**Background**

Police bomb squads in one region buy equipment jointly. Their officers still walk up to suspect bags and cars, because their small robots can't hold an object and work on it at once. They need a tracked bomb disposal robot with two grippers. Squads repair their own robots between calls.

**Goals**

- Hold 6 kg in the main gripper at full reach over the nose, on level ground, without tipping. Hold 2 kg in the second gripper. Both work together.
- Reach at least 1.4 m ahead of the tracks.
- Main jaws open 200 mm and grip with 200 N; the second pair opens 75 mm.
- Drive at 1.5 m/s over kerb rubble, and climb a 30° bank with the arm folded.
- Work for two hours on a charge.
- One stop button halts every drive and holds the arm where it is. The cameras stay live.
- A squad changes any arm joint's drive electronics in 30 minutes with hand tools.

**Constraints**

- 40 robots a year, at a build cost of about €60,000 each.
- Pass a 750 mm doorway. Travel in a van bay 1.6 m long and 1.3 m high.
- Mass: aim for 90 kg. 120 kg is the limit for four people lifting.
- Rain, mud and hosing down after a call.
- 48 V supply. The squads' chargers give 54.6 V at 10 A.
- The squads' tools plug into an M16 connector with 12 V, 2 A and Ethernet.
- The maker is a machine shop working from stock. It does no welding, and the tooling money covers five simple moulds at most.

# The design

**What the loads ask for**

1. **The brief's worst case is the arm level over the nose.** The shoulder stands 243 mm behind the front of the tracks. With 645 mm to the elbow, 772 to the wrist and 449 to the jaw tips, it reaches 1,866 mm, which is 1.62 m ahead of the tracks. The 6 kg sits 1.80 m beyond the first road wheel and overturns 6 × 1.80 = 10.8 kg·m. This sets the hull's layout.

2. **The battery serves as ballast.** It weighs 9 kg and lies low, 263 mm behind the hull's origin, as far back as the track motors allow. With it the robot restores an estimated 12.8 kg·m, or 10.8 with the second arm stretched forward. Both payloads at full reach then overturn 10.8 + 2 × 2.1 = 15.0, so a steel tail weight of 8.9 kg is screwed outside to the rear wall, 0.77 m behind the first road wheels. It adds 8.9 × 0.77 = 6.9, which makes 17.7, and the payloads take 85% of that. With the battery at the origin it would be 9 × 0.263 = 2.4 less, and they would take 98%. A notch in the weight leaves room for a hand at the stop button.

**An arm that folds into the van**

3. **Two folding links, not one boom.** A single boom reaching 1.4 m ahead is 1.64 m long from the shoulder. Laid back over the hull it takes 0.24 + 1.64 = 1.88 m, and the bay has 1.6. The links lie in offset planes and fold past each other; the carrying pose is about 1.40 m long and 1.15 m high.

4. **The second arm starts at the wrist.** On the turret it would need full length and a second large shoulder. From the wrist it is short, and needs about 26 N·m at its pitch joint.

5. **Worm gears at the five slewing and pitching joints.** A coaxial gearmotor, 158 mm long, would stick out of a joint 78 mm wide. A worm lets the motor lie inside the arm tube, or flat in the hull at the waist. It wastes half the power, but a bought worm set suits the cost aim better than strain-wave gears. Waist, shoulder and elbow use the same housing (63 mm centres, 40:1). Wrist and second pitch use 40 mm centres.

| Axis | Needed, N·m | Rated, N·m |
|---|---|---|
| Waist, 15° cross slope | 350 × sin 15° = 91 | 114 |
| Shoulder, both arms forward | 108 + 42 payloads, about 200 own weight | 412 |
| Elbow | 70 + 29 payloads, about 96 own weight | 226 |
| Wrist | 24 payload, about 6 own weight | 40 |
| Second pitch | 14 payload, about 12 own weight | 40 |
| Main roll, 6 kg held 0.2 m off axis | 12 | 15 |
| Second roll, 2 kg held 0.15 m off axis | 3 | 4 |

   Own weights are estimates. At the shoulder, 200 W at 6,000 rpm gives 0.318 N·m; × 81 × 0.8 × 40 × 0.5 = 412. The worm set is rated at 425. Motor brakes hold these seven axes.

6. **Tubes and joints.** The main arm's two tubes are Ø65 6061, with 3 mm walls in the upper arm and 1.5 in the forearm to save mass. The weakest section crosses the hatch windows and screw holes. There the joints' rated torques give about 83 MPa (412 N·m / 4,960 mm³) and 79 MPa. The peak torques give 115 and 136 MPa, against a yield of about 240; fatigue at the holes is still to be worked out. At the shoulder and elbow outputs a pilot centres, four M6 screws clamp, and four Ø8 coiled pins carry torque: 570 N·m peak / (4 × 0.018 m) = 7.9 kN each. A crossed roller ring takes the arm's tilting moment at the waist, and an Oldham ring passes torque only.

**Hands that stay shut**

7. **Lead screws drive parallel jaws.** The screws lock themselves, so an object stays held without power. The main nut pulls with 4,500 N. Each jaw gets 4,500 / 2 × 16.0 / 146 = 246 N when shut, its weakest point. Links swing 55° and open the jaws 244 mm. The second pair opens 87 mm and grips with 84 N. Palms, links and fingertips are 7075.

**Tracks that carry an overhanging load**

8. **Sprung wheels, with stiff ones in front.** Rigid wheels would pass every stone to the cameras. With both arms out and loaded, nearly all the weight rests on the two front wheels: (110 + 8) kg × 9.81 / 2 = 579 N each, or about 595 N on each shock. The middle springs (about 12 N/mm, preloaded by 3 mm) would have to close another 47 mm for that, and the front shock closes by 26. The front springs are therefore 4.5 mm wire, about 23 N/mm with 20.5 mm of preload, or 470 N, and close by (595 − 470) / 23 = 5 mm. The price is a hard ride over the front wheels.

9. **Track drive.** Each 600 W gearmotor gives 28 N·m at 187 rpm. Each turn moves 12 horns at 45.2 mm, which makes 1.69 m/s. On the cords' 87 mm radius the pull is 322 N a side.

**A hull without welding**

10. **Bolted 6061 plates.** The shop can't weld, and bolted plates are machined flat with their seats and threads. Side plates are 18 mm, pocketed to 3 mm webs. The floor is 12 mm, 2.5 between ribs in front and 10 under the battery, where it serves as a skid.

11. **Billet housings, moulded wheels.** The 120 large joint housings a year don't repay casting tools. The 1,120 wheel discs do repay three moulds; the track takes a fourth. Metal sleeves in the discs carry the clamping force, since nylon would creep.

**Power, stopping and cables**

12. **48 V, 30 Ah lithium battery**, charged in place. The stop button opens the contactor and also removes the enable line from all eleven drivers, so brakes close even if the contactor welds. Cameras and radio are fed ahead of the contactor, so they stay on.

13. **One driver board, used nine times.** Six sit behind hatches and saddles on the arm tubes, two in the second arm's box and one in the hull.

14. **The arm's cables run inside.** They cross the waist and both rolls by slip rings and lie in slack coils in the shoulder and elbow. Connectors in cheek and elbow hub part the limbs. One loop outside feeds the second hand.

**Making**

- Routed or milled 6061: hull plates, housings, boxes, covers. Pockets have cutter radii.
- Milled 7075: swing arms, turret cheek, elbow hub, fingers.
- Turned and ground steel: shafts and spindles, except the two small worm gears' shafts, which are 7075; pinions are case-hardened.
- Sawn tube: arm tubes and mast.
- Sawn and milled mild steel, painted: tail weight.
- Laser-cut 5052: deck, tray, battery straps (bent), cable guard.
- Moulded: PA6-GF30 discs, rubber tracks round aramid cords.
- Turned and milled acetal: sprocket halves, guide wheels, rest rollers.
- Laser-cut rubber and foam: jaw pads, deck gasket. Coiled wire: shock springs. Milled bronze: grip nuts. FR4: driver and power boards.
- Bought: gearmotors, worm sets, bearings, seals, shocks, encoders, slip rings, cameras, battery, track drivers, radio.

**Assembly and service**

1. Screw the tray to the floor and load it; add front and rear walls.
2. Hang the waist gear under the nose deck, lower both in, and close with the side plates.
3. Fit drives, swing arms, idlers and rollers. Lay on the tracks before the outer discs, then tension them with the jack screws.
4. Strap in the battery; screw the tail weight to the rear wall; close deck and rear cover.
5. Add turret, upper arm, forearm with second arm, then the main hand, drawing cables in at each step.
6. For service, eight M3 screws free a hatch and its saddle, each with a driver. A joint's gearmotor draws out of its tube with its plate.

**Check against the brief**

- 6 kg at full reach over the nose: to be tested. The estimated factor is 19.7 / 10.8 = 1.82 with the second arm folded back, and 17.7 / 10.8 = 1.64 with it stretched forward. Without the tail weight it would be 1.19, and only about 1.0.
- Both payloads together: to be tested. With both arms stretched forward they overturn 15.0 kg·m and the robot restores 10.8 + 6.9 = 17.7, a factor of 1.18. With the second arm folded back it is 19.7 / 12.5 = 1.58. Without the tail weight these would be 0.72 and 1.02. The computer limits load moment and track speed, and above 85% of the restoring moment the arms only draw in. On level ground 15.0 / 17.7 just keeps within that; on a slope both payloads must be worked closer to the hull. So must they over the side: 6 × 1.51 + 2 × 1.83 = 12.7 against about 110 × 0.32 − 200 / 9.81 = 14.8 is 86%. The masses are estimates, so before release the tail weight's thickness has to be corrected from the first robot's measured wheel loads.
- Both hands on one object: missed for small ones. The second hand moves in a plane 165 mm beside the main one's. Seen from the side, the middle of its jaws stays at least 718 − 27 − 411 = 280 mm from the middle of the main ones, so the object must span about 0.33 m. The second arm must get shorter and gain a sideways joint; whether large objects suffice is a question to the buyer.
- Reach: met, 1.62 m.
- Jaw openings: met, 244 and 87 mm. Grip: 246 N before linkage friction; to be tested.
- Speed: met by rating, 1.69 m/s. Rubble: to be tested.
- 30° bank: 110 × 9.81 × sin 30° = 540 N against 644 N rated, without track drag; at the 80% gearhead efficiency reckoned for the arm it is only 562 N. Drag and efficiency have to be settled before release; grip and balance to be tested. With the arm folded, the centre of mass lies an estimated 0.28 m up, 0.18 m ahead of the rear road wheels and 0.37 m behind the front ones. Nose first the robot would tip back at about 33°, which is too near 30, so it climbs steep banks tail first, where it would take 53°. Above 20° the computer stops it from climbing nose first.
- Two hours: 1,440 Wh allows 720 W on average; to be tested.
- Doorway: met, 644 mm over the lifting eyes. Van bay: met, 1.40 m of 1.6 long and 1.15 m of 1.3 high.
- Mass: 90 kg missed, at an estimated 110 kg, 9 of them the tail weight. That leaves under a tenth to the 120 kg limit, so the first robot has to go on the scales. A lighter hull would tip sooner, so I ask the buyer: will the squads take 110 kg?
- Stop button: provided for; to be tested.
- Electronics in 30 minutes: to be tested. Hatches need fresh sealant, and the waist's board means lifting the deck. Should that take too long, it needs a hatch of its own.
- Rain and hosing: lip seals, O-rings and a deck gasket; to be tested.
- Supply and charger: met, 48 V with a 54.6 V, 10 A inlet. Tool plug: M16 with 12 V, 2 A and Ethernet; the buyer has yet to say whether its gender and pins fit the squads' tools.
- Moulds: met, four.
- Cost: not costed; parts and hours have to be priced against the €60,000 before release. Shared gear units, one driver board, bought worm sets and few moulds serve it.

design.py (build123d, millimetres) builds the pieces and their assembly, and ends with product, the parts list, where each made piece names the folder of its shop programs. Its other words: bodies: what moves as one, the first standing still; joins: how the copies of a body hold; joints: a tree, each at 0 in the pose drawn; stops: copies that meet at the end of a range; loops: pins that close a linkage; couples: gears, screws, belts and cables; rolls: how it runs on the floor; springs: their two ends; cables: drawn only; order: each copy with the way it comes from, and how far; show: about six seconds of the product at work; along: threaded on before the wire is fixed; yearly: how many are made in a year; spec: the ratings, loads, sizes and flows of such a product; drives: what moves each axis; tools: tool points with their payload. Part 1 of 6:

FILE: design.py
"""Tracked bomb disposal robot: sprung rubber tracks, a Z-folding worm-driven arm, and a second arm on its wrist."""

from collections import defaultdict
from functools import cache
from math import acos, asin, atan2, copysign, cos, degrees, hypot, pi, radians, sin, sqrt, tan
from types import SimpleNamespace as Sizes

from build123d import *


# ---------------------------------------------------------------- screws
PITCH = {2: 0.4, 2.5: 0.45, 3: 0.5, 4: 0.7, 5: 0.8, 6: 1, 8: 1.25, 10: 1.5}
CLEARANCE = {2: 2.4, 2.5: 2.9, 3: 3.4, 4: 4.5, 5: 5.5, 6: 6.6, 8: 9, 10: 11}
HEAD = {2: 3.8, 2.5: 4.5, 3: 5.5, 4: 7, 5: 8.5, 6: 10, 8: 13, 10: 16}
SOCKET_KEY = {2: 1.5, 2.5: 2, 3: 2.5, 4: 3, 5: 4, 6: 5, 8: 6, 10: 8}
LEAD_IN = 0.5  # chamfer on seats and pilots
PIN_SEAT = {4: 3.98, 6: 5.97}  # reamed holes in which a pin holds by its fit alone
DOWEL_SEAT = {3: 2.98, 4: 3.98, 6: 5.97, 8: 7.97}  # the same for hardened dowels; the mating hole is 0.02 over size
PLUS_X, PLUS_Y, PLUS_Z = Vector(1, 0, 0), Vector(0, 1, 0), Vector(0, 0, 1)
SIDES = {"left": -1, "right": 1}  # the nose points to -x


def ring(count, d, start=0, centre=(0, 0)):
    """Points evenly spaced on a circle."""
    return [polar(d / 2, start + k * 360 / count, centre) for k in range(count)]


def polar(r, angle, centre=(0, 0)):
    return (centre[0] + r * cos(radians(angle)), centre[1] + r * sin(radians(angle)))


def grid(us, vs):
    return [(u, v) for u in us for v in vs]


def both(v, centre=0):
    return (centre - v, centre + v)


# ---------------------------------------------------------------- hull
HULL_IN, SIDE_T = 207, 18  # half the inner width; side plate
HULL_OUT = HULL_IN + SIDE_T
HULL_BOTTOM, HULL_TOP, HULL_NOSE, HULL_TAIL = 116, 285, -397, 462
PLATE_T, SKIN_T, SKID_T, RIB_T = 12, 2.5, 10, 3
FLOOR_TOP = HULL_BOTTOM + PLATE_T
NOSE_DECK_TOP, BULKHEAD_X, BEAM_X = 208, -136, 276  # sunken nose deck, bulkhead and beam
FRONT_WALL_X, REAR_WALL_X = HULL_NOSE + PLATE_T / 2, HULL_TAIL - PLATE_T / 2
FLOOR_RIBS = (-345, BULKHEAD_X, -57, 124, BEAM_X, 420)
NOSE_DECK_RIBS = (-345, -264, -155)
BULKHEAD_BOLTS, FRONT_WALL_BOLTS, REAR_WALL_BOLTS = (160, 190, 270), (135, 183), (140, 205, 268)
CROSS_BOLTS = (-160, -55, 55, 160)
SIDE_BOLTS = (grid(FLOOR_RIBS, [HULL_BOTTOM + PLATE_T / 2]) + grid(NOSE_DECK_RIBS, [NOSE_DECK_TOP - PLATE_T / 2])
              + grid([BULKHEAD_X], BULKHEAD_BOLTS) + grid([FRONT_WALL_X], FRONT_WALL_BOLTS)
              + grid([REAR_WALL_X], REAR_WALL_BOLTS) + [(BEAM_X, HULL_TOP - PLATE_T / 2)])
SIDE_WEB, SIDE_BOLT_SEAT, ARCH_T = 3, 5, 7
PIVOT_LUG = 102  # the side plate reaches down behind each swing arm's pivot but the first
RIB_COLUMNS, RIB_ROWS = range(-357, 450, 30), (174, 209, 244)
ARCHES = ((-272, 143, 69), (-79, 132, 55), (96, 132, 55), (271, 132, 55))
GASKET_T, GASKET_GAP, GASKET_STOP_D = 3, 2, 7
DECK_T, DECK_HALF, DECK_EDGE = 3, 223, 216
DECK_Z = HULL_TOP + GASKET_GAP
DECK_FRONT = BULKHEAD_X - PLATE_T / 2
DECK_BOLTS_X, DECK_BOLTS_Y = tuple(range(-125, 260, 64)), tuple(range(-180, 181, 72))
COVER_BOLTS_X, COVER_BOLTS_Y = (335, 387, 437), both(190) + both(65)
DECK_BOLTS = grid(DECK_BOLTS_X, both(DECK_EDGE)) + grid((BULKHEAD_X, BEAM_X - 7), DECK_BOLTS_Y)
COVER_BOLTS = grid(COVER_BOLTS_X, both(DECK_EDGE)) + grid((BEAM_X + 7, REAR_WALL_X), COVER_BOLTS_Y)
COVER_H, COVER_SKIRT, COVER_LEDGE, COVER_T = 20, 12, 17, 3
MAST_AT, WHIP_AT, STUB_AT, VENT_AT = (295, -130), (309, -165), (357, 160), (392, 180)
VENT_SCREWS = grid(both(14, VENT_AT[0]), [VENT_AT[1]])
CONNECTOR_AT, GLAND_AT, STOWAGE_AT = (237, -80), (255, -45), (135, -80)
BUNDLE_H, BUNDLE_D, LOOP_D, TIE_X, PAYLOAD_PLUG_H = 54, 10, 4, 185, 22  # the payload lead, above the deck
STOP_AT, TAIL_CAMERA_AT, SOCKET_AT, KEY_AT, CHARGE_AT = (0, 228), (90, 256), (-90, 256), (130, 256), (-130, 256)  # in the rear wall
NOSE_CAMERA_AT = (90, 165)
# The tail weight's lower edge keeps off the ground at the foot of a 30 degree bank; its notch (floor, half width) leaves room for a hand at the stop button
TAIL_WEIGHT = Sizes(bottom=140, top=226, half=206, t=35, notch=(192, 40), sunk=12, bolts=grid((156, 210), both(170)) + grid([156], both(60)))
REST_BOLTS, REST_HALF = grid(both(13), (150, 182)), 24
MAST_FOOT_H, MAST_SPRING_H, MAST_COLLAR_H, MAST_L, MAST_D = 27, 44, 19, 374, 12
MAST_BOLTS = ((0, -9), (0, 9))
HEAD_BOLTS = grid((-17.5, 27.5), both(15.5))

# equipment
TRAY_T, TRAY_X, TRAY_HALF = 4, (-125, 366), 198
TRAY_TOP = FLOOR_TOP + TRAY_T
TRAY_BOLTS = grid(FLOOR_RIBS[2:5], both(190))
BATTERY, BATTERY_X, STRAPS_X, STRAP_FOOT = (175, 350, 126), 263, (220, 306), 189  # as far back as the track motors allow
BATTERY_PAD, PAD_GAP, BATTERY_PLAY = (36, 40, 4), 2.8, 0.3  # the foam is squeezed by three tenths
STOP_W, STOP_H, STOP_BOLTS = 12, 12, grid([6], (-150, 0, 150))
UNITS = {"Track driver": ((100, 60, 26), [(72, -155), (72, 155)]), "Computer": ((100, 80, 34), [(-60, 138)]),
         "Radio": ((90, 60, 22), [(-65, 56)]), "Video switch": ((80, 55, 20), [(-70, -145)]),
         "Contactor": ((50, 40, 45), [(80, 60)]), "Fuse box": ((100, 40, 30), [(72, 102)])}
BOARD_T, SPACER_H, UNIT_LUG_T = 1.6, 5, 4.5
DRIVER_BOARD, DRIVER_HOLES, WAIST_DRIVER_AT = (90, 35), grid(both(41), both(14.5)), (-62, -8)
POWER_BOARD, POWER_HOLES, POWER_BOARD_AT = (130, 140), grid(both(60), both(65)), (75, -42)
RESISTOR, RESISTOR_Z, RESISTOR_BOLTS = (65, 47.5, 26), 170, grid(both(17.5), both(18.5))  # the brake resistor stands upright on the rear wall
PLUG_H, LOW_PLUG_H, SENSOR_PLUG_H = 17.3, 11, 7.3  # mated, upright: Micro-Fit 3.0, JST XA and JST GH
SIDE_PLUG = (18, 4)  # a driver's Micro-Fit plugs lie flat, and point to its ends: from the pins to the wires, and above the board
DRIVER_PLUGS, PLUG_PEGS = {"bus": (-33, 0), "motor": (33, 0), "sensors": (-12, 12)}, grid([-38.8], both(2.35)) + [(38.8, 0)]
POWER_PLUGS = {"battery": (46, 61), "contactor": (14, 61), "resistor": (-8, 61), "waist": (-40, 61), "arm": (-38, -61)}  # 48 V
LOW_PLUGS = {"logic": (-58, 34), "video": (-58, 8), "coil": (-58, -22), "stop": (-16, -62), "tracks": (3, -62), "port": (26, -62), "tether": (45, -62)}  # 12 V

# ---------------------------------------------------------------- running gear
TRACK_Y, TRACK_W, BELT_T, CLEAT_H, HORN_H = 275, 90, 10, 6, 19
HORN_W, HORN_TIP_W = 29, 20
CORD_T, CORD_W = 1.2, 86
LARGE_R, SMALL_R, ROLLER_R, SPROCKET_R, SPROCKET_TEETH = 68, 53, 40, 82, 12
DISC_W, DISC_GAP, DISC_HUB, ARM_T = 26, 18, 21, 22
HUB_SLEEVE_D, CLAMP_GAP = 18.5, 0.5  # the axle ends short of the sleeve, so that the cap clamps it
IDLER, SPROCKET = (-423, 247), (399, 194)
ROLLER_POSTS, ROLLER_ARM_L = ((-171, 213), (165, 213)), 72
SWING_L, SHOCK_LUG, STATION_PITCH = 100, (70, 16), 175
FRONT_SPRING = Sizes(name="Front spring", d=34, wire=4.5, coils=7, preload=20.5)  # preloaded to carry nearly all the weight when the arm reaches out
MIDDLE_SPRING = Sizes(name="Shock spring", d=31, wire=3.5, coils=6, preload=3)
REAR_SPRING = Sizes(name="Rear spring", d=34, wire=4.5, coils=7, preload=6)
STATIONS = [Sizes(pivot=(-368, 152), eye=(-224, 231), r=LARGE_R, spring=FRONT_SPRING)] + [
    Sizes(pivot=(-179 + k * STATION_PITCH, 127), eye=(-91 + k * STATION_PITCH, 244), r=SMALL_R, spring=spring) for k, spring in enumerate((MIDDLE_SPRING, MIDDLE_SPRING, REAR_SPRING))]
SHOCK_SHUT, SHOCK_COLLAR, SHOCK_SEAT, SHOCK_EYE_W = 115, 42, 22, 12
SPRING_SEAT_D, SHOCK_BOLT_L = 33, 16
SHOCK_PIN = Sizes(d=8, length=25, grip=ARM_T + 0.3, head=12, head_t=2)  # a clevis pin through the shock's lower eye
E_CLIP = Sizes(groove=6, outside=12, t=0.7, mouth=5.1)  # DIN 6799
PIVOT_BOLTS, BRACKET_BOLTS = ring(4, 37, 45), [polar(20.5, a) for a in (-30, 30, 90, 150, 210)]
INDEX_HOLES, GUIDE_BOLTS = ring(12, 35), ring(8, 42)
CARRIER_L, CARRIER_CLAMP, CARRIER_W = 103, 87, 38
JACK_H = 6  # the jack screw above the groove's floor: it bears on the carrier's solid end, under the clamp's recess
CARRIER_SLOT = ((CARRIER_CLAMP - 12, 0), (CARRIER_CLAMP + 5, 0))  # 12 back to slacken the track, 5 forward to take it up
POST_BOLTS, POST_DOWELS, POST_GROOVE = grid((96, 116), both(15)), grid((85, 119), [0]), 8
DRIVE_BOLTS, SPROCKET_BOLTS, CAP_BOLTS = ring(6, 78), ring(6, 84, 30), ring(9, 108, 40)
WHEEL_BEARING, DRIVE_BEARING = (15, 32, 9), (25, 47, 15)  # 6002 and 32005

# ---------------------------------------------------------------- gearmotors
TRACK_MOTOR = Sizes(d=90, length=170, pilot=60, shaft=16, reach=28, key=5, keyed=(5, 25), screw=6, holes=DRIVE_BOLTS)
MOTOR_42 = Sizes(d=42, length=158, pilot=25, shaft=12, reach=26, key=0, spline=(0.8, 13), keyed=(5, 26), screw=4, holes=ring(4, 35))  # DIN 5480 12 x 0.8 x 13
MOTOR_26 = Sizes(d=26, length=80, pilot=13, shaft=6, reach=18, key=2, keyed=(5.5, 12.5), screw=2.5, holes=ring(4, 20, 45))
MOTOR_19 = Sizes(d=19, length=66, pilot=8, shaft=4, reach=15, key=1, keyed=(5.5, 10.8), screw=2, holes=ring(4, 14, 45))
ROLL_MOTOR_26 = Sizes(**vars(MOTOR_26) | {"reach": 10, "key": 0, "spline": (0.5, 10), "keyed": (1.2, 10)})  # DIN 5480 6 x 0.5 x 10
ROLL_MOTOR_19 = Sizes(**vars(MOTOR_19) | {"reach": 7, "key": 0, "spline": (0.4, 8), "keyed": (1.2, 7)})  # 4 x 0.4 x 8, of the same form

# ---------------------------------------------------------------- worm gears: axis Z, output toward +Z, worm along X
HOUSING_HALF, WORM_RATIO = 33, 40
LARGE = Sizes(name="Joint", wheel_d=100.5, rim=104, throat=16.5, offset=-63, wheel_w=20, web=8, recess=82, thread_l=34,
              bearing=(50, 72, 15), seal=(50, 65, 7), low=-12, high=15, end=43, face=39, floor=-32, head="Low read head", head_h=4.4,
              body=55, flange=78, flange_t=7, wheel_bolts=ring(4, 67), wheel_screw=(6, 14), wheel_pins=ring(4, 67, 45), wheel_pin=(6, 14),
              bore=22, hollow=44, hollow_to=25, screw=6, grip=14, bolts=ring(4, 36, 22.5), pin=8, pins=ring(4, 36, 67.5), pin_in=12.5,
              worm_bearing=(17, 40, 13.25), worm_seats=(-42.75, 50.75), washer_t=1.5, worm_end=74, motor=MOTOR_42, motor_face=80, plate_t=6,
              tube_face=66, cap_face=-57, cap_t=6, cap_d=60, cap_bolts=grid(both(23.5), both(23.5)), cap_screw=(4, 14), read_head=20)
SMALL = Sizes(name="Wrist", wheel_d=60.2, rim=63, throat=10.3, offset=40, wheel_w=14, web=5, recess=49, thread_l=32,
              bearing=(30, 42, 7), seal=(30, 40, 5), low=-9, high=18, end=37, face=33, floor=-26, head="Read head", head_h=9.4,
              body=33.5, flange=48, flange_t=5.5, wheel_bolts=ring(3, 40.5), wheel_screw=(3, 10), wheel_pins=ring(3, 40.5, 60), wheel_pin=(3, 10),
              bore=14, hollow=24, hollow_to=20, screw=4, grip=12, bolts=ring(4, 22, 45), pin=4, pins=ring(4, 22), pin_in=7.5,
              worm_bearing=(10, 26, 8), worm_seats=(-27, 35), washer_t=0, worm_end=47, motor=MOTOR_26, motor_face=51, plate_t=4,
              tube_face=45, cap_face=-38.5, cap_t=3.5, cap_d=41, cap_bolts=ring(4, 32.5, 45), cap_screw=(3, 10), read_head=11)
WORM_SHIM, OUTPUT_SHIM, MESH_GAP = 0.5, 0.3, 0.25
# The large worm is 36.2 over its teeth. It goes in through its cap's seat, 8.5 off its axis, passes the wheel in a relief, and is then moved into mesh.
WORM_SHIFT, CAP_SEAT, CAP_CORNER, RELIEF_D, RELIEF_OFF, RELIEF_TO = 8.5, 55, 8, 42, 6, 20
DRUM_R, CHAMBER_D, COVER_SCREWS, COVER_SPIGOT, OUTPUT_SPIGOT = 63, 108, ring(12, 118, 15), 2.8, 7.5
GREASE_PLUG_AT = (61, -14, 8)
BLOCK_BEVEL, BEVEL_RUN = 8, 100
BEARING_BOSS, WEB_T, LIP_Z, CABLE_FLOOR = 80, 3, -29.5, -36.5  # a web parts the gears from the room for cables and encoder
SOCKET_HALF, SOCKET_BOLTS, SOCKET_PILOT, SOCKET_L, SOCKET_GRIP = 33, grid(both(26.5), both(26.5)), 56, 40, 9
PILOT_RELIEF = 0.2  # a motor plate's pilot stays off its seat's floor, so that the flange bears
CABLE_WAYS = ((polar(24, -49), 6), (polar(24, -68), 6))  # beside the motor: (toward the wheel, toward the output), diameter
SLANTED_WAY_END = (22, -47, -26)
WRIST_WAYS = ((polar(24, -52), 6), (polar(24, -72), 4), (polar(24, -92), 5))
SMALL_TOP, WRIST_FLOOR, WRIST_WALL, GUARD_Z, GUARD_T = 30, -28.5, 10, -14, 1
WRIST_FRONT, WRIST_R, WRIST_TOP, WRIST_FLANGE = -62, 54, 73, 67
WRIST_SCREWS = [(-56, 67), (-10, 69.5), (28, 69.5), (39, 20), (-57.5, 12)] + [polar(50.5, a) for a in (-35, -75, -105, -145)]
WRIST_DOWELS = ((-36, 66), polar(50.5, -55))
SECOND_AXIS, MOUNT_D, MOUNT_PILOT = (-21, 17), 58, 2
MOUNT_BOLTS, MOUNT_PINS = [polar(24, a) for a in (35, 85, 215, 305)], [polar(24, a) for a in (125, 250)]
SECOND_R, SECOND_SCREWS, SECOND_BOLTS, SECOND_WAY = 40, ring(6, 73.5), grid(both(18.5), both(18.5)), polar(15.5, -45)
SECOND_PILOT, SECOND_SOCKET_L = 38, 25
PLATE_WAYS = {"Joint motor plate": CABLE_WAYS, "Wrist motor plate": WRIST_WAYS, "Second motor plate": ((SECOND_WAY, 5),)}
SECOND_WINDOW = (15, 19, -21)  # where the slanted cable way meets the room under the shaft
REST_ROLLER, ROLLER_HALF, ROLLER_BOLTS = (-61, 109), 24, grid([-40], both(13))

# ---------------------------------------------------------------- arm
WAIST_X, WAIST_Z, SHOULDER_Z = -264, 161, 352
UPPER_L, FOREARM_L, FOREARM_Y, SECOND_Y = 645, 772, 85, 165
UPPER_ANGLE, FOREARM_ANGLE, HAND_ANGLE, SECOND_ANGLE = 29.3, 170.5, 197.3, 20.5
TUBE_D, UPPER_WALL, FOREARM_WALL, SLIM_D, SLIM_WALL = 65, 3, 1.5, 40, 1.5
TUBE_PIN, SLIM_PIN = (4, 8, 20), (3, 8, 9)  # clock each bonded tube end, and lock it: diameter, length, from the end
HUB_R, HUB_FACE, HUB_TOP, HUB_FLOOR, HUB_CAP_BOLTS, HUB_PLUG_AT = 39, 54, 118, 12, ring(6, 69), (0, 19)
CHEEK_LID_RISE, OUTLET_L, OUTLET_H, CONNECTOR_BOLTS = 10, 13, 7.5, ring(2, 25, 48)  # room for the limb connector's right-angle outlet
SLEW_RING, SLEW_INNER_BOLTS, SLEW_OUTER_BOLTS = (55, 120, 15), ring(8, 65, 22.5), ring(8, 105)  # RU85
SLEW_Z, TURRET_TOP, CHEEK_Y, CHEEK_R = 207, 236, (-62, -40), 47
CHEEK_BOLTS, CHEEK_DOWELS, CHEEK_WAY_Y = grid((-40, -17, 17, 40), [-51]), grid(both(28.5), [-51]), -53.5
WAIST_END, COUPLING_T, TONGUE, TURRET_PILOT, TURRET_WAY = 47, 4, (10, 5), 9.5, (9, 7.75)
WAIST_RING_D, WAIST_RING_L, WAIST_RING_TOP, TURRET_ROOF, CONNECTOR_D, CONNECTOR_L = 20, 40, 5, 2, 16, 15  # slip ring and limb connectors
HATCH_L, HATCH_W, HATCH_FACE, HATCH_BACK, HATCH_LEDGE, HATCH_SKIN = 184, 62, 37, 15, 30.5, 2
HATCH_BOLTS_X = both(76.5) + both(25.5)
HATCH_BOLTS, STRIP_L, STRIP_W, STRIP_T = grid(HATCH_BOLTS_X, both(25.5)), 165, 10, 3
UPPER_TUBE_L = UPPER_L - 2 * LARGE.motor_face
FOREARM_TUBE_FROM = HUB_FACE + LARGE.motor_face - LARGE.tube_face
FOREARM_TUBE_L = FOREARM_L - WRIST_FLANGE - FOREARM_TUBE_FROM
UPPER_HATCHES, FOREARM_HATCHES = (UPPER_TUBE_L / 2,), (146, 369)
MID_BOX_X, MID_BOX_L, MID_BOX_HALF, MID_BOX_STEP, NECK_L = 214, 172, 24, 6, 18
MID_LID_BOLTS, MID_GLAND_X, MID_PLUG_AT = grid((27, 88, 149), (-22.5, 24.5)), 138, (122, -26, -3)
ROOT_TUBE_L, OUTER_TUBE_L, OUTER_TUBE_BOLTS = MID_BOX_X + NECK_L - SMALL.motor_face, 199, (85, 135, 185)
TUBE_SCREWS_X, TUBE_SCREWS_WAY = (142, 195), Vector(0, *polar(1, 120))  # in the outer tube's side: the leak test's plug, and the end plug's lock
SECOND_HAND_X, SECOND_HAND_RISE = 569, 58

# ---------------------------------------------------------------- hands: Z forward from the drive box's front, X toward its cover
MAIN = Sizes(name="Main", motor=MOTOR_26, roll_motor=ROLL_MOTOR_26, module=0.8, bearing=(35, 47, 7), shoulder=38.5, far=-33, near=49, half=32, length=178, cover_t=4,
             chamber=24, bulkhead=28, side_t=2.5, head_lift=SPACER_H, wall=(-98, -90), gear=(-21, -13), nose_t=14, nose_boss=12, motor_z=3, lobe=12.5,
             lobe_relief=(25, 18, 7), needle=(8, 12, 8), pinion_bore=5, gear_recess=(46, 4.5), spindle_bore=30, cheek=16.5,
             nose_bolts=grid((-27.5, 43.5), both(26.5)), screw=4, cover_bolts=grid([-24.5], both(18)) + grid([-94], both(21)) + grid([-166], both(23)),
             palm_bolts=ring(4, 28, 45), palm_screw=(4, 20), palm_seat=29, palm_half=22, window=14, palm_wall=35,
             lead_screw=8, hub=12, collar_to=24, thrust=(8, 21, 4), nut_l=16, pin=6, eye=9,
             inner=(54, 26), outer=(48, 52), link=(146, -6), swing=55, lever=18, bow=18, plate_t=6, plate_w=15, bar_t=22, bar_w=11,
             spacers=(0.3, 0.5, 0.7), tip=(226, 303), jaw=(5, 17), pad_w=20, camera_at=(-22, -12))
SECOND = Sizes(name="Second", motor=MOTOR_19, roll_motor=ROLL_MOTOR_19, module=0.6, bearing=(25, 37, 7), shoulder=28.5, far=-24, near=37, half=24, length=130, cover_t=4,
               chamber=18, bulkhead=22, side_t=3.5, head_lift=0, wall=(-82, -74), gear=(-15, -9), nose_t=12, nose_boss=8, motor_z=4, lobe=9.5,
               lobe_relief=(19, 12, 5), needle=(6, 10, 8), pinion_bore=3.2, gear_recess=(33, 3), spindle_bore=20, cheek=14.5,
               nose_bolts=grid((-19.5, 32.5), both(19.5)), screw=3, cover_bolts=grid([-18.5], (-16, 18)) + grid([-126], (-12, 12)),
               palm_bolts=ring(4, 20.4, 45), palm_screw=(3, 16), palm_seat=24, palm_half=14.5, window=10.5, palm_wall=27.5,
               lead_screw=5, hub=7.6, collar_to=21, thrust=(5, 15, 4), nut_l=10, pin=4, eye=5.5,
               inner=(37, 18), outer=(35, 35), link=(68, -8), swing=38, lever=11, bow=9, plate_t=3, plate_w=9, bar_t=10, bar_w=8,
               spacers=(0.5,), tip=(122, 160), jaw=(4, 9), pad_w=20, camera_at=(-17,))
ROLL_TEETH, PINION_TEETH, WRIST_TO_FRONT = 68, 17, 146
SPLINE_PLAY, NOSE_GRIP, TIP_CHAMFER = 0.08, 8, 2.5
SLIP_RING_D, SLIP_RING_L, SLIP_ROTOR_L, PLAY = 12.5, 18, 4, 0.3
SECOND_BOX_FOOT, SECOND_BOX_ROOM, SECOND_BOX_NECK, BOX_FLOOR_T = 42, 29, 17, 4
CLAMP_BOLTS, CLAMP_T = grid([-138], both(17)), 7
CAMERA_D, CAMERA_WAY = 16, 16  # thread of the barrel cameras, and how far toward the cover their cables run
CAMERA_GRIP = 4.5  # how far a case's screws reach into the drive box
TOP_CAMERA = Sizes(length=80, height=38, width=48, slope=(24, 12), seat=20.5, lens=22, lamps=grid((16, 28), both(13)))
LOW_CAMERA = Sizes(length=86, height=27, width=48, slope=(26, 16), seat=7.5, lens=14, lamps=[])
SECOND_CAMERA = Sizes(length=96, height=22, width=42, slope=(3, 3), seat=15.5, lens=10, lamps=[])
LASER_AT, LASER_BOLTS, LASER_WAY = (-31, 31), both(13), 4


# ---------------------------------------------------------------- worked out from the sizes
def swing_angle(station):
    """The slope at which a swing arm sets its wheel on the track."""
    return -degrees(asin((station.pivot[1] - CLEAT_H - BELT_T - station.r) / SWING_L))


def shock_foot(station):
    return polar(hypot(*SHOCK_LUG), swing_angle(station) + bearing_to((0, 0), SHOCK_LUG), station.pivot)


def bearing_to(a, b):
    return degrees(atan2(b[1] - a[1], b[0] - a[0]))


def distance(a, b):
    return hypot(b[0] - a[0], b[1] - a[1])


def swing_travel(station):
    """How far a swing arm turns until its shock is shut."""
    a, b = hypot(*SHOCK_LUG), distance(station.pivot, station.eye)
    opened, shut = (degrees(acos((a * a + b * b - c * c) / (2 * a * b))) for c in (distance(station.eye, shock_foot(station)), SHOCK_SHUT))
    return opened - shut


def spring_length(station):
    return distance(station.eye, shock_foot(station)) - SHOCK_COLLAR - SHOCK_SEAT


ROAD_WHEELS = [polar(SWING_L, swing_angle(s), s.pivot) for s in STATIONS]
ROLLERS = [(x, z + ROLLER_ARM_L) for x, z in ROLLER_POSTS]
TRACK_WHEELS = [(SPROCKET, SPROCKET_R), (ROLLERS[1], ROLLER_R), (ROLLERS[0], ROLLER_R), (IDLER, LARGE_R), (ROAD_WHEELS[0], LARGE_R), (ROAD_WHEELS[3], SMALL_R)]


def track_wraps():
    """For each wheel that the track bends round: centre, radius, and the angles at which it runs on and off."""
    pairs = zip(TRACK_WHEELS, TRACK_WHEELS[1:] + TRACK_WHEELS[:1])
    leaves = [bearing_to(a, b) - degrees(acos((ra - rb) / distance(a, b))) for (a, ra), (b, rb) in pairs]
    return [(c, r, leaves[k - 1], leaves[k - 1] + (leaves[k] - leaves[k - 1]) % 360) for k, (c, r) in enumerate(TRACK_WHEELS)]


def track_stations():
    """Each horn's point on the track's inner face with its outward angle, evenly spaced along the cords."""
    wraps, runs = track_wraps(), []
    for (c, r, on, off), (c2, r2, _, _) in zip(wraps, wraps[1:] + wraps[:1]):
        runs += [(radians(off - on) * (r + BELT_T / 2), c, r, on, True), (distance(polar(r, off, c), polar(r2, off, c2)), c, r, off, False)]
    loop = sum(run[0] for run in runs)
    count = round(loop * SPROCKET_TEETH / (2 * pi * (SPROCKET_R + BELT_T / 2)))
    stations = []
    for k in range(count):
        s = (k + 0.3) * loop / count
        for length, c, r, angle, bent in runs:
            if s < length:
                angle += degrees(s / (r + BELT_T / 2)) * bent
                stations.append((polar(0 if bent else s, angle + 90, polar(r, angle, c)), angle))
                break
            s -= length
    return stations


def worm_diameter(gear):
    return 2 * abs(gear.offset) - gear.wheel_d


def beside_worm(gear, point):
    """(y, z) of a point given from the worm's axis: toward the wheel, and toward the output."""
    return (gear.offset - point[0] * gear.offset / abs(gear.offset), point[1])


def roll_centres(hand):
    return hand.module * (ROLL_TEETH + PINION_TEETH) / 2


def chamber_d(hand):
    return round(hand.module * (ROLL_TEETH + 2)) + 2


def roll_encoder_z(hand):
    """The middle of the ring on the grip motor's cap."""
    return hand.motor_z - hand.motor.length + 2.5


def spindle_face(hand):
    return hand.nose_t + 3


def lever_pin(hand):
    """The lever's pin from the inner pivot, with the jaws shut."""
    return polar(hand.lever, -90 - hand.swing / 2)


def nut_stroke(hand):
    return -2 * lever_pin(hand)[0]


def nut_x(hand):
    return hand.inner[0] + lever_pin(hand)[0]


def stop_nut_x(hand):
    return nut_x(hand) + hand.nut_l / 2 + nut_stroke(hand)


def on_bow(hand, share, beside=0):
    """A point on a finger link's curved centre line, or beside it, from the link's root."""
    chord = hypot(*hand.link)
    r = chord ** 2 / (8 * hand.bow) + hand.bow / 2
    half, slope = degrees(asin(chord / 2 / r)), bearing_to((0, 0), hand.link)
    centre = polar(r - hand.bow, slope - 90, polar(chord / 2, slope))
    return polar(r + beside, slope + 90 + half * (1 - 2 * share), centre)


def tip_pins(hand):
    return [(x + hand.link[0], y + hand.link[1]) for x, y in (hand.inner, hand.outer)]


def camera_bolts(case):
    return grid((-4, 4 - case.length), both(case.width / 2 - 4))


def camera_hole(case):
    """Where its cable leaves, from the front."""
    return 4 - case.length / 2


def unit_lugs(size):
    return grid(both(size[0] / 2 + 5), both(size[1] / 2 - 6))


# ================================================================ features
features = []  # the turned outlines and holes of the piece being built, for its machining


def on_x(points, x):
    return [(x, u, v) for u, v in points]


def on_y(points, y):
    return [(u, y, v) for u, v in points]


def on_z(points, z):
    return [(u, v, z) for u, v in points]


def shifted(points, by):
    return [(u + by[0], v + by[1]) for u, v in points]


def level(z):
    return Plane.XY.offset(z)


def outline(*corners, mode=Mode.ADD):
    """Sketches a polygon; a third number rounds that corner."""
    points, ends = [Vector(*c[:2]) for c in corners], []
    for k, corner in enumerate(corners):
        p, r = points[k], corner[2] if len(corner) > 2 else 0
        back, on = (points[k - 1] - p).normalized(), (points[(k + 1) % len(points)] - p).normalized()
        half = radians(back.get_angle(on)) / 2
        ends.append((p + back * r / tan(half), p + (back + on).normalized() * (r / sin(half) - r), p + on * r / tan(half)) if r else (p,))
    edges = [Edge.make_three_point_arc(*e) for e in ends if len(e) == 3]
    edges += [Edge.make_line(a[-1], b[0]) for a, b in zip(ends, ends[1:] + ends[:1]) if (a[-1] - b[0]).length > 1e-6]
    add(Face(Wire(edges)), mode=mode)


def patch(u0, u1, v0, v1, r=0, mode=Mode.ADD):
    """Sketches a rectangle by its edges."""
    outline((u0, v0, r), (u1, v0, r), (u1, v1, r), (u0, v1, r), mode=mode)


def discs(points, r, mode=Mode.ADD):
    with Locations(*points):
        Circle(r, mode=mode)


def slot(a, b, width, mode=Mode.ADD):
    with Locations(((a[0] + b[0]) / 2, (a[1] + b[1]) / 2)):
        SlotCenterToCenter(distance(a, b), width, rotation=bearing_to(a, b), mode=mode)


def pocket_faces(sketch, r):
    """The faces of a sketch as a cutter of radius r leaves them; what it can't enter stays solid."""
    faces = []
    for face in sketch.faces():
        try:
            paths = face.outer_wire().offset_2d(-r)
            pocket = Face(paths.offset_2d(r))
        except (RuntimeError, ValueError, TypeError):
            continue
        if pocket.is_valid and 2 * pi * r * r < pocket.area <= face.area + 0.01:
            faces += pocket.cut(*[Face(w) for w in face.inner_wires()]).faces() if face.inner_wires() else [pocket]
    return faces


def mill_out(sketch, r, z0, z1):
    """Pockets a sketch between two heights, with the corners that a cutter of radius r leaves."""
    add([Solid.extrude(Pos(0, 0, z0) * face, (0, 0, z1 - z0)) for face in pocket_faces(sketch, r)], mode=Mode.SUBTRACT)


def turned(*profile):
    """Revolves corners (diameter, z) about Z; a third number chamfers that corner."""
    points, corners = [Vector(c[0] / 2, c[1]) for c in profile], []
    for k, corner in enumerate(profile):
        p, ends = points[k], (points[k - 1], points[(k + 1) % len(points)])
        corners += [p + (q - p).normalized() * corner[2] for q in ends] if len(corner) > 2 else [p]
    with BuildSketch(Plane.XZ) as section:
        outline(*[(p.X, p.Y) for p in corners])
    revolve(section.sketch, Axis.Z)
    features.append({"kind": "turned", "profile": [(p.X, p.Y) for p in corners]})


def hole(points, out, section, **sizes):
    """Sinks a section of (diameter, depth) into the work at each point; out points away from the work."""
    corners = [(0, 0, 0)] + [(d / 2, 0, -z) for d, z in section if d] + [(0, 0, -section[-1][1])]
    tool = Solid.revolve(Face(Wire.make_polygon(corners)), 360, Axis.Z)
    add([tool.moved(Location(Plane(p, z_dir=out))) for p in points], mode=Mode.SUBTRACT, clean=False)
    features.extend({"at": tuple(p), "out": tuple(out), "depth": section[-1][1], **sizes} for p in points)


def drilled(points, out, d, depth, drill_point=False):
    hole(points, out, [(d, 0), (d, depth)] + [(0, depth + 0.3 * d)] * drill_point, kind="drill", d=d, depth=depth, pointed=drill_point)


def reamed(points, out, d, depth, drill_point=False):
    point = [(d - 0.2, depth), (0, depth + 0.3 * d)] * drill_point
    hole(points, out, [(d + 0.6, 0), (d, 0.3), (d, depth), *point], kind="ream", d=d, depth=depth)


def seat(point, out, d, depth, lead_in=LEAD_IN):
    """A bored seat for a bearing, seal or pilot."""
    hole([point], out, [(d + 2 * lead_in, 0), (d, lead_in), (d, depth)], kind="seat", d=d, lead_in=lead_in)


def clearance(points, out, size, depth, sunk=0):
    """Holes for cap screws, counterbored by sunk."""
    d, wide = CLEARANCE[size], HEAD[size] + 0.5
    hole(points, out, ([(wide, 0), (wide, sunk), (d, sunk)] if sunk else [(d, 0)]) + [(d, depth)], kind="drill", d=d, counterbore=(wide, sunk))


def countersunk(points, out, size, depth):
    d, wide = CLEARANCE[size], 2.24 * size
    hole(points, out, [(wide, 0), (d, (wide - d) / 2), (d, depth)], kind="drill", d=d, countersink=wide)


def tapped(points, out, size, grip, through=False, pitch=None):
    """Tapped holes; a blind one has room below the screw for the tap's lead and for chips."""
    pitch = pitch or PITCH[size]
    core, thread = round(size - pitch + 0.01, 1), grip if through else grip + 1.5 * pitch
    section = [(size, 0), (size, thread)] + ([] if through else [(core, thread), (core, thread + 2 * pitch)])
    hole(points, out, section, kind="tap", d=core, size=size, pitch=pitch, thread=thread, through=through)


def keyway(motor, z0, z1):
    """The keyway for a gearmotor's shaft, toward +X."""
    with BuildSketch(level(z0)) as way:
        patch(0, keyway_depth(motor), -motor.key / 2, motor.key / 2)
    extrude(way.sketch, amount=z1 - z0, mode=Mode.SUBTRACT)


def keyway_depth(motor):
    return motor.shaft / 2 + 0.45 * motor.key + 0.1


def spline_corners(motor, play=0):
    module, teeth = motor.spline
    tip, root, pitch = motor.shaft / 2 - module / 8 + play, motor.shaft / 2 - 9 * module / 8 + play, 360 / teeth
    return [polar(r, (k + share) * pitch) for k in range(teeth) for r, share in ((root, -0.325), (tip, -0.145), (tip, 0.145), (root, 0.325))]


def spline(motor, play=0, mode=Mode.ADD):
    """Sketches the teeth of a gearmotor's splined shaft."""
    outline(*spline_corners(motor, play), mode=mode)


def cut_teeth(module, teeth, z0, z1, backlash=0.05):
    """Cuts involute gaps into a blank, with a tooth on +X."""
    pressure, pitch = radians(20), module * teeth / 2
    base, root, tip = pitch * cos(pressure), pitch - 1.25 * module, pitch + 1.3 * module

    def flank(r):
        roll = acos(min(base / r, 1))
        return degrees(pi / 2 / teeth + backlash / 2 / pitch + tan(roll) - roll - tan(pressure) + pressure)

    start = max(base, root + 0.2 * module)
    a, b = ([Vector(*polar(r, 180 / teeth + way * flank(r)), z0) for r in (root, start, (start + tip) / 2, tip)] for way in (-1, 1))
    gap = Wire([Edge.make_line(a[0], a[1]), Edge.make_three_point_arc(*a[1:]), Edge.make_line(a[3], b[3]),
                Edge.make_three_point_arc(*b[:0:-1]), Edge.make_line(b[1], b[0]), Edge.make_line(b[0], a[0])])
    cutter = Solid.extrude(Face(gap), (0, 0, z1 - z0))
    add([cutter.rotate(Axis.Z, k * 360 / teeth) for k in range(teeth)], mode=Mode.SUBTRACT)


# ================================================================ hull
@cache
def side_plate_pockets():
    """The wheel arches, the cells between the ribs, and the shallow cells in the arches."""
    # The cells have the 2 mm corners that an end mill leaves
    bosses = [(s.pivot, 25) for s in STATIONS] + [(s.eye, 27) for s in STATIONS] + [(p, 24) for p in ROLLER_POSTS] + [(SPROCKET, 54)]
    rings = [(centre, 79 if centre == SPROCKET else 40) for centre, _ in bosses]
    with BuildSketch() as field:
        outline((HULL_NOSE + 4, HULL_BOTTOM + 4), (HULL_TAIL - 4, HULL_BOTTOM + 4), (HULL_TAIL - 4, HULL_TOP - 4), (-367, HULL_TOP - 4), (HULL_NOSE + 4, 224))
        for centre, r in bosses:
            discs([centre], r, Mode.SUBTRACT)
        discs(SIDE_BOLTS + grid(DECK_BOLTS_X + COVER_BOLTS_X, [HULL_TOP - 7]), 6.7, Mode.SUBTRACT)
        patch(IDLER[0] + 78, IDLER[0] + 126, IDLER[1] - 25, IDLER[1] + 25, mode=Mode.SUBTRACT)
    with BuildSketch() as arches:
        for x, z, r in ARCHES:
            slot((x, z), (x, z - 2 * r), 2 * r)
        for centre, r in rings:
            discs([centre], r + RIB_T, Mode.SUBTRACT)
        patch(HULL_NOSE, HULL_TAIL, HULL_BOTTOM - 10, HULL_TOP, mode=Mode.INTERSECT)
    with BuildSketch() as cells:
        patch(HULL_NOSE, HULL_TAIL, HULL_BOTTOM, HULL_TOP)
        for x, z, r in ARCHES:
            slot((x, z), (x, z - 2 * r), 2 * (r + RIB_T), Mode.SUBTRACT)
        with Locations(*grid(RIB_COLUMNS, [SPROCKET[1]])):
            Rectangle(RIB_T, 200, mode=Mode.SUBTRACT)
        with Locations(*grid([0], RIB_ROWS)):
            Rectangle(1000, RIB_T, mode=Mode.SUBTRACT)
        for centre, r in rings:
            discs([centre], r + RIB_T, Mode.SUBTRACT)
            with BuildSketch(mode=Mode.ADD):
                discs([centre], r)
                with Locations(centre):
                    for spoke in (30, 90, 150):
                        Rectangle(2 * r + 2, RIB_T, rotation=spoke, mode=Mode.SUBTRACT)
        add(field.sketch, mode=Mode.INTERSECT)
    with BuildSketch() as shallow:
        add(arches.sketch)
        with Locations(*[(x + k * 26 + 8, z) for x, z, _ in ARCHES for k in range(-2, 2)]):
            Rectangle(RIB_T, 200, mode=Mode.SUBTRACT)
        with Locations((0, 146), (0, 172)):
            Rectangle(1000, RIB_T, mode=Mode.SUBTRACT)
        add(field.sketch, mode=Mode.INTERSECT)
    return pocket_faces(arches.sketch, 2.1), pocket_faces(cells.sketch, 2.1), pocket_faces(shallow.sketch, 2.1)


def make_side_plate(side):
    """X along the hull, Y up; the inner face lies at Z = 0."""
    arches, cells, shallow = side_plate_pockets()
    out, face = -PLUS_Z * side, -SIDE_T * side
    with BuildPart() as part:
        with BuildSketch():
            lugs = [(s.pivot[0] + x, y, r) for s in STATIONS[1:] for x, y, r in ((-34, HULL_BOTTOM, 6), (-16, PIVOT_LUG, 20), (16, PIVOT_LUG, 20), (34, HULL_BOTTOM, 6))]
            outline((HULL_NOSE, HULL_BOTTOM, 4), *lugs, (HULL_TAIL, HULL_BOTTOM, 4), (HULL_TAIL, HULL_TOP), (-370, HULL_TOP, 3), (HULL_NOSE, 225, 10))
        extrude(amount=face)
        clearance(on_z(SIDE_BOLTS, face), out, 5, SIDE_T, sunk=SIDE_T - SIDE_BOLT_SEAT)
        for centre in [s.pivot for s in STATIONS] + [s.eye for s in STATIONS] + list(ROLLER_POSTS):
            seat((*centre, face), out, 20, 4)
        tapped(on_z([p for s in STATIONS for p in shifted(PIVOT_BOLTS, s.pivot)], face), out, 5, 11)
        tapped(on_z([p for s in STATIONS for p in shifted(BRACKET_BOLTS, s.eye)], face), out, 5, 9)
        tapped(on_z([p for post in ROLLER_POSTS for p in shifted(INDEX_HOLES[::2], post)], face), out, 4, 9)
        seat((*SPROCKET, face), out, TRACK_MOTOR.pilot, SIDE_T)
        clearance(on_z(shifted(DRIVE_BOLTS, SPROCKET) + shifted(POST_BOLTS, IDLER), face), out, 6, SIDE_T)
        reamed(on_z(shifted(POST_DOWELS, IDLER), face), out, 6.02, SIDE_T / 2)
        tapped([(x, HULL_TOP, (HULL_IN - DECK_EDGE) * side) for x in DECK_BOLTS_X + COVER_BOLTS_X], PLUS_Y, 4, 7)
        for faces, floor in ((arches, ARCH_T), (cells + shallow, SIDE_WEB)):
            add([Solid.extrude(Pos(out * floor) * f, out * SIDE_T) for f in faces], mode=Mode.SUBTRACT, clean=False)
    return part.part


def make_left_side_plate():
    return make_side_plate(-1)


def make_right_side_plate():
    return make_side_plate(1)


def tap_ends(positions, z):
    """The holes for the side plates' screws, in both ends of a plate that spans the hull."""
    for side in SIDES.values():
        tapped([(x, side * HULL_IN, z) for x in positions], PLUS_Y * side, 5, 11)


def make_floor():
    # Pocketed between its ribs; under battery and track motors it stays thick as a skid plate
    front, rear = HULL_NOSE + PLATE_T, HULL_TAIL - PLATE_T
    with BuildPart() as part:
        with BuildSketch():
            patch(front, rear, -HULL_IN, HULL_IN)
        extrude(amount=PLATE_T)
        for a, b in zip((front + 12,) + FLOOR_RIBS[:-1], FLOOR_RIBS):
            with BuildSketch(level(SKID_T if b > BATTERY_X else SKIN_T)):
                patch(a + 6, b - 6, 6 - HULL_IN, HULL_IN - 6, 6.5)
            extrude(amount=PLATE_T, mode=Mode.SUBTRACT)
        tap_ends(FLOOR_RIBS, PLATE_T / 2)
        tapped(on_x(grid(CROSS_BOLTS, [PLATE_T / 2]), front), -PLUS_X, 5, 10)
        tapped(on_x(grid(CROSS_BOLTS, [PLATE_T / 2]), rear), PLUS_X, 5, 10)
        tapped(on_z(TRAY_BOLTS, PLATE_T), PLUS_Z, 4, 7)
    return part.part


def hull_wall(bottom, top, bolts, pockets):
    """A cross wall: X is the height, Y runs across the hull, and Z = 0 is its front face."""
    with BuildSketch() as plate:
        patch(bottom, top, -HULL_IN, HULL_IN)
    extrude(plate.sketch, amount=PLATE_T)
    for floor, cells in pockets:
        with BuildSketch(level(floor)) as pocket:
            for cell in cells:
                patch(*cell, 8.5)
        extrude(pocket.sketch, amount=PLATE_T, mode=Mode.SUBTRACT)
    tap_ends(bolts, PLATE_T / 2)


def across(points):
    """Points (y, z) of the hull on a cross wall."""
    return [(z, -y) for y, z in points]


def make_front_wall():
    # Pocketed from inside; carries the arm rest and the nose camera
    top = NOSE_DECK_TOP - PLATE_T
    with BuildPart() as part:
        hull_wall(HULL_BOTTOM, top, FRONT_WALL_BOLTS, [(SKIN_T, [(134, top - 16, a, b) for a, b in ((-188, -108), (-72, -28), (28, 188))])])
        clearance(on_z(across(grid(CROSS_BOLTS, [HULL_BOTTOM + PLATE_T / 2])), 0), -PLUS_Z, 5, PLATE_T, sunk=6)
        tapped(on_x(grid(CROSS_BOLTS, [PLATE_T / 2]), top), PLUS_X, 5, 10)
        tapped(on_z(across(REST_BOLTS), 0), -PLUS_Z, 5, PLATE_T, through=True)
        tapped(on_z(across([NOSE_CAMERA_AT]), 0), -PLUS_Z, CAMERA_D, PLATE_T, through=True, pitch=1)
    return part.part


def make_bulkhead():
    # Closes the step from the nose deck to the deck; cables pass its windows
    windows = [(136, 190, a, b) for a, b in ((-186, -10), (10, 186))]
    with BuildPart() as part:
        hull_wall(FLOOR_TOP, HULL_TOP, BULKHEAD_BOLTS, [(0, windows), (SKIN_T, [(214, 270, a, b) for a, b in ((-188, -4), (4, 188))])])
        clearance(on_z(across(grid(CROSS_BOLTS, [NOSE_DECK_TOP - PLATE_T / 2])), PLATE_T), PLUS_Z, 5, PLATE_T, sunk=6)
        tapped(on_x(grid(DECK_BOLTS_Y, [PLATE_T / 2]), HULL_TOP), PLUS_X, 4, 7)
    return part.part


def make_rear_wall():
    # Takes the stop button, the key switch, the tail camera, the tether and charge sockets, and the brake resistor's heat
    with BuildPart() as part:
        hull_wall(HULL_BOTTOM, HULL_TOP, REAR_WALL_BOLTS, [])
        clearance(on_z(across(grid(CROSS_BOLTS, [HULL_BOTTOM + PLATE_T / 2])), PLATE_T), PLUS_Z, 5, PLATE_T, sunk=6)
        tapped(on_x(grid(COVER_BOLTS_Y, [PLATE_T / 2]), HULL_TOP), PLUS_X, 4, 7)
        tapped(on_z(shifted(RESISTOR_BOLTS, (RESISTOR_Z, 0)), 0), -PLUS_Z, 4, 6.5)
        tapped(on_z(TAIL_WEIGHT.bolts, PLATE_T), PLUS_Z, 6, 7)
        for at, size, pitch in ((STOP_AT, 22, 1.5), (TAIL_CAMERA_AT, CAMERA_D, 1), (SOCKET_AT, 20, 1.5), (KEY_AT, 16, 1), (CHARGE_AT, 16, 1)):
            tapped(on_z(across([at]), PLATE_T), PLUS_Z, size, PLATE_T, through=True, pitch=pitch)
    return part.part


def make_tail_weight():
    """X is the height, Y runs across the hull, and Z = 0 lies on the rear wall."""
    # Balances both payloads at full reach
    weight, (floor, half) = TAIL_WEIGHT, TAIL_WEIGHT.notch
    with BuildPart() as part:
        with BuildSketch():
            patch(weight.bottom, weight.top, -weight.half, weight.half, 3)
            patch(floor, weight.top + 10, -half, half, 8.5, Mode.SUBTRACT)
        extrude(amount=weight.t)
        clearance(on_z(weight.bolts, weight.t), PLUS_Z, 6, weight.t, sunk=weight.sunk)
    return part.part


def make_nose_deck():
    """Its origin is the waist axis, on the underside."""
    # The waist gear hangs under it and the slewing ring lies on it
    front, rear = HULL_NOSE - WAIST_X, DECK_FRONT - WAIST_X
    with BuildPart() as part:
        with BuildSketch():
            patch(front, rear, -HULL_IN, HULL_IN)
        extrude(amount=PLATE_T)
        with BuildSketch():
            for side in SIDES.values():
                for a, b in ((front + 14, -6), (6, rear - 20)):
                    patch(a, b, 70 * side, (HULL_IN - 19) * side, 8.5)
            patch(front + 14, -70, -62, 62, 8.5)
        extrude(amount=PLATE_T - 3, mode=Mode.SUBTRACT)
        seat((0, 0, 0), -PLUS_Z, 2 * DRUM_R + 0.2, 4)
        seat((0, 0, PLATE_T), PLUS_Z, SLEW_RING[1], 1)
        with BuildSketch(level(PLATE_T - 2)):
            Circle(46)
        extrude(amount=2, mode=Mode.SUBTRACT)
        with BuildSketch():
            Circle(29)
        extrude(amount=PLATE_T, mode=Mode.SUBTRACT)
        clearance(on_z(COVER_SCREWS, PLATE_T), PLUS_Z, 3, PLATE_T - 4, sunk=5)
        tapped(on_z(SLEW_OUTER_BOLTS, PLATE_T - 1), PLUS_Z, 5, 7, through=True)
        clearance(on_z(grid([FRONT_WALL_X - WAIST_X], CROSS_BOLTS), PLATE_T), PLUS_Z, 5, PLATE_T, sunk=6)
        tapped(on_x(grid(CROSS_BOLTS, [PLATE_T / 2]), rear), PLUS_X, 5, 10)
        tap_ends([x - WAIST_X for x in NOSE_DECK_RIBS], PLATE_T / 2)
    return part.part


def make_deck_beam():
    # Carries the joint between deck and rear cover
    with BuildPart() as part:
        with BuildSketch():
            Rectangle(25, 2 * HULL_IN)
        extrude(amount=PLATE_T)
        tap_ends([0], PLATE_T / 2)
        tapped(on_z([(x - BEAM_X, y) for x, y in DECK_BOLTS + COVER_BOLTS if abs(x - BEAM_X) < 10], PLATE_T), PLUS_Z, 4, PLATE_T, through=True)
    return part.part

def make_deck_gasket():
    # Seals deck and rear cover to the hull
    with BuildPart() as part:
        with BuildSketch():
            patch(DECK_FRONT, HULL_TAIL, -DECK_HALF, DECK_HALF, 3)
            patch(DECK_FRONT + PLATE_T, BEAM_X - 14, -HULL_IN, HULL_IN, 3, Mode.SUBTRACT)
            patch(BEAM_X + 14, HULL_TAIL - PLATE_T, -HULL_IN, HULL_IN, 3, Mode.SUBTRACT)
            discs(DECK_BOLTS + COVER_BOLTS, GASKET_STOP_D / 2, Mode.SUBTRACT)
        extrude(amount=GASKET_T)
    return part.part


def make_deck():
    with BuildPart() as part:
        with BuildSketch():
            patch(DECK_FRONT, BEAM_X - 0.3, -DECK_HALF, DECK_HALF, 3)
        extrude(amount=DECK_T)
        countersunk(on_z(DECK_BOLTS, DECK_T), PLUS_Z, 4, DECK_T)
        tapped(on_z([CONNECTOR_AT], DECK_T), PLUS_Z, 20, DECK_T, through=True, pitch=1)
        tapped(on_z([GLAND_AT], DECK_T), PLUS_Z, 8, DECK_T, through=True, pitch=1)
        tapped(on_z([STOWAGE_AT], DECK_T), PLUS_Z, 6, DECK_T, through=True)
    return part.part


def make_rear_cover():
    # Hollow inside, with notches for its screws
    front, bevel = BEAM_X + 0.3, COVER_H - COVER_SKIRT
    with BuildPart() as part:
        with BuildSketch(Plane.YZ.offset(front)):
            outline((-DECK_HALF, 0), (DECK_HALF, 0), (DECK_HALF, COVER_SKIRT), (DECK_HALF - bevel, COVER_H), (bevel - DECK_HALF, COVER_H), (-DECK_HALF, COVER_SKIRT))
        extrude(amount=HULL_TAIL - front)
        with BuildSketch(Plane.XZ):
            outline((HULL_TAIL, COVER_SKIRT), (HULL_TAIL, COVER_H), (HULL_TAIL - bevel, COVER_H))
        extrude(amount=DECK_HALF, both=True, mode=Mode.SUBTRACT)
        with BuildSketch(level(COVER_LEDGE)):  # the ledge for mast and whip
            outline((front - 20, -DECK_HALF - 20), (326, -DECK_HALF - 20), (326, -108, 8.5), (front - 20, -108))
        extrude(amount=COVER_H, mode=Mode.SUBTRACT)
        with BuildSketch():
            patch(front + 12, HULL_TAIL - 13, 2 - HULL_IN, HULL_IN - 2, 6.5)
        extrude(amount=COVER_LEDGE - COVER_T, mode=Mode.SUBTRACT)
        with BuildSketch():
            outline((front + 12, -104, 8.5), (330, -104, 12.5), (330, 2 - HULL_IN, 8.5), (HULL_TAIL - 13, 2 - HULL_IN, 6.5), (HULL_TAIL - 13, HULL_IN - 2, 6.5), (front + 12, HULL_IN - 2, 6.5))
        extrude(amount=COVER_H - COVER_T, mode=Mode.SUBTRACT)
        with BuildSketch(level(7)):  # notches for the screw heads
            for x, y in COVER_BOLTS:
                slot((x, y), (x, y * 1.1) if abs(y) == DECK_EDGE else (x + (12 if x > 400 else -12), y), 8.6)
        extrude(amount=COVER_H, mode=Mode.SUBTRACT)
        clearance(on_z(COVER_BOLTS, 7), PLUS_Z, 4, 7)
        clearance(on_z(shifted(MAST_BOLTS, MAST_AT), COVER_LEDGE), PLUS_Z, 4, COVER_T)
        drilled(on_z([MAST_AT], COVER_LEDGE), PLUS_Z, 5, COVER_T)
        tapped(on_z([WHIP_AT], COVER_LEDGE), PLUS_Z, 8, COVER_T, through=True, pitch=0.75)
        tapped(on_z([STUB_AT, VENT_AT], COVER_H), PLUS_Z, 8, COVER_T, through=True, pitch=0.75)
        tapped(on_z(VENT_SCREWS, COVER_H), PLUS_Z, 3, COVER_T, through=True)
    return part.part


def make_arm_rest():
    """X along the hull from the nose, Y up from the ground."""
    with BuildPart() as part:
        with BuildSketch():
            outline((0, 140), (0, 215, 20), (-14, 262, 20), (-28, 314, 10), (-71, 344, 5.2), (-69, 350), (-118, 350, 2), (-118, 344), (-114, 343, 5.2), (-72, 262, 60), (-10, 200, 5.2), (-10, 140, 2))
        extrude(amount=REST_HALF, both=True)
        for way in (1, -1):
            with BuildSketch(level(3 * way)):
                outline((-9, 210, 5.2), (-33, 311, 5.2), (-73, 339, 5.2), (-106, 339, 5.2), (-67, 265, 40))
            extrude(amount=REST_HALF * way, mode=Mode.SUBTRACT)
        clearance([(-10, z, y) for y, z in REST_BOLTS], -PLUS_X, 5, 10)
    return part.part


def make_equipment_tray():
    # Carries battery, drivers and boards
    with BuildPart() as part:
        with BuildSketch():
            patch(*TRAY_X, -TRAY_HALF, TRAY_HALF, 6)
            for y in (-95, 0, 95):
                patch(BATTERY_X - 70, BATTERY_X + 70, y - 38, y + 38, 10, Mode.SUBTRACT)
            discs(TRAY_BOLTS, 2.25, Mode.SUBTRACT)
        extrude(amount=TRAY_T)
        lugs = [p for size, spots in UNITS.values() for at in spots for p in shifted(unit_lugs(size), at)]
        tapped(on_z(lugs + shifted(POWER_HOLES, POWER_BOARD_AT), TRAY_T), PLUS_Z, 3, TRAY_T, through=True)
        tapped(on_z(shifted(DRIVER_HOLES, WAIST_DRIVER_AT), TRAY_T), PLUS_Z, 2, TRAY_T, through=True)
        feet = [(x + dx, y) for x, y in grid(STRAPS_X, both(STRAP_FOOT)) for dx in both(10)]
        feet += [(BATTERY_X + way * (BATTERY[0] / 2 + BATTERY_PLAY + x), y) for way in (-1, 1) for x, y in STOP_BOLTS]
        tapped(on_z(feet, TRAY_T), PLUS_Z, 4, TRAY_T, through=True)
    return part.part


STRAP_T, STRAP_W, STRAP_R, STRAP_LEG, STRAP_END, STRAP_H = 2, 40, 2, BATTERY[1] / 2 + 2.5, STRAP_FOOT + 8, BATTERY[2] + PAD_GAP


def make_battery_strap():
    """A hat section: X across the hull, Z up."""
    # Two of these press the battery down through foam pads
    t, r, leg, top = STRAP_T, STRAP_R, STRAP_LEG, STRAP_H
    half = [(STRAP_END, 0, 0), (STRAP_END, t, 0), (leg + t, t, r), (leg + t, top + t, r + t)], [(leg, top, r), (leg, 0, r + t)]
    with BuildPart() as part:
        with BuildSketch(Plane.XZ):
            outline(*half[0], *[(-x, z, c) for x, z, c in half[0][::-1] + half[1][::-1]], *half[1])
        extrude(amount=STRAP_W / 2, both=True)
        clearance(on_z(grid(both(STRAP_FOOT), both(10)), t), PLUS_Z, 4, t)
    return part.part


def make_battery_stop():
    """X points away from the battery; its ears reach round the corners."""
    # One before the battery and one behind it
    side = BATTERY[1] / 2 + BATTERY_PLAY
    half = [(STOP_W, side + 10, 3), (-18, side + 10, 2), (-18, side, 2), (0, side, 5.2)]
    with BuildPart() as part:
        with BuildSketch():
            outline(*half, *[(x, -y, r) for x, y, r in half[::-1]])
        extrude(amount=STOP_H)
        clearance(on_z(STOP_BOLTS, STOP_H), PLUS_Z, 4, STOP_H, sunk=5.5)
    return part.part


def make_board(size, holes, d, pegs=()):
    # Inside hull, tubes and mid box
    with BuildPart() as part:
        with BuildSketch():
            Rectangle(*size)
            discs(holes, d / 2, Mode.SUBTRACT)
            for peg in pegs:
                discs([peg], 1.5, Mode.SUBTRACT)
        extrude(amount=BOARD_T)
    return part.part


def make_driver_board():
    return make_board(DRIVER_BOARD, DRIVER_HOLES, 2.2, PLUG_PEGS)


def make_power_board():
    return make_board(POWER_BOARD, POWER_HOLES, 3.2)


def make_mast_foot():
    with BuildPart() as part:
        with BuildSketch():
            RectangleRounded(22, 28, 3)
        extrude(amount=MAST_FOOT_H)
        tapped([(0, 0, MAST_FOOT_H)], PLUS_Z, 8, MAST_FOOT_H, through=True)
        tapped(on_z(MAST_BOLTS, 0), -PLUS_Z, 4, 8)
    return part.part


def make_mast_collar():
    with BuildPart() as part:
        turned((0, 0), (18, 0), (18, 4), (22, 4), (22, 14), (14, MAST_COLLAR_H), (MAST_D + 0.1, MAST_COLLAR_H, 0.3), (MAST_D + 0.1, 8), (0, 8))
        with BuildSketch():
            RegularPolygon(9.5, 6, major_radius=False)
        extrude(amount=MAST_COLLAR_H, mode=Mode.INTERSECT)
        tapped([(0, 0, 0)], -PLUS_Z, 8, 8, through=True)
    return part.part


def make_tube(d, wall, length):
    with BuildPart() as part:
        with BuildSketch(Plane.YZ):
            Circle(d / 2)
            Circle(d / 2 - wall, mode=Mode.SUBTRACT)
        extrude(amount=length)
    return part.part


def make_mast_tube():
    return make_tube(MAST_D, 1.5, MAST_L)
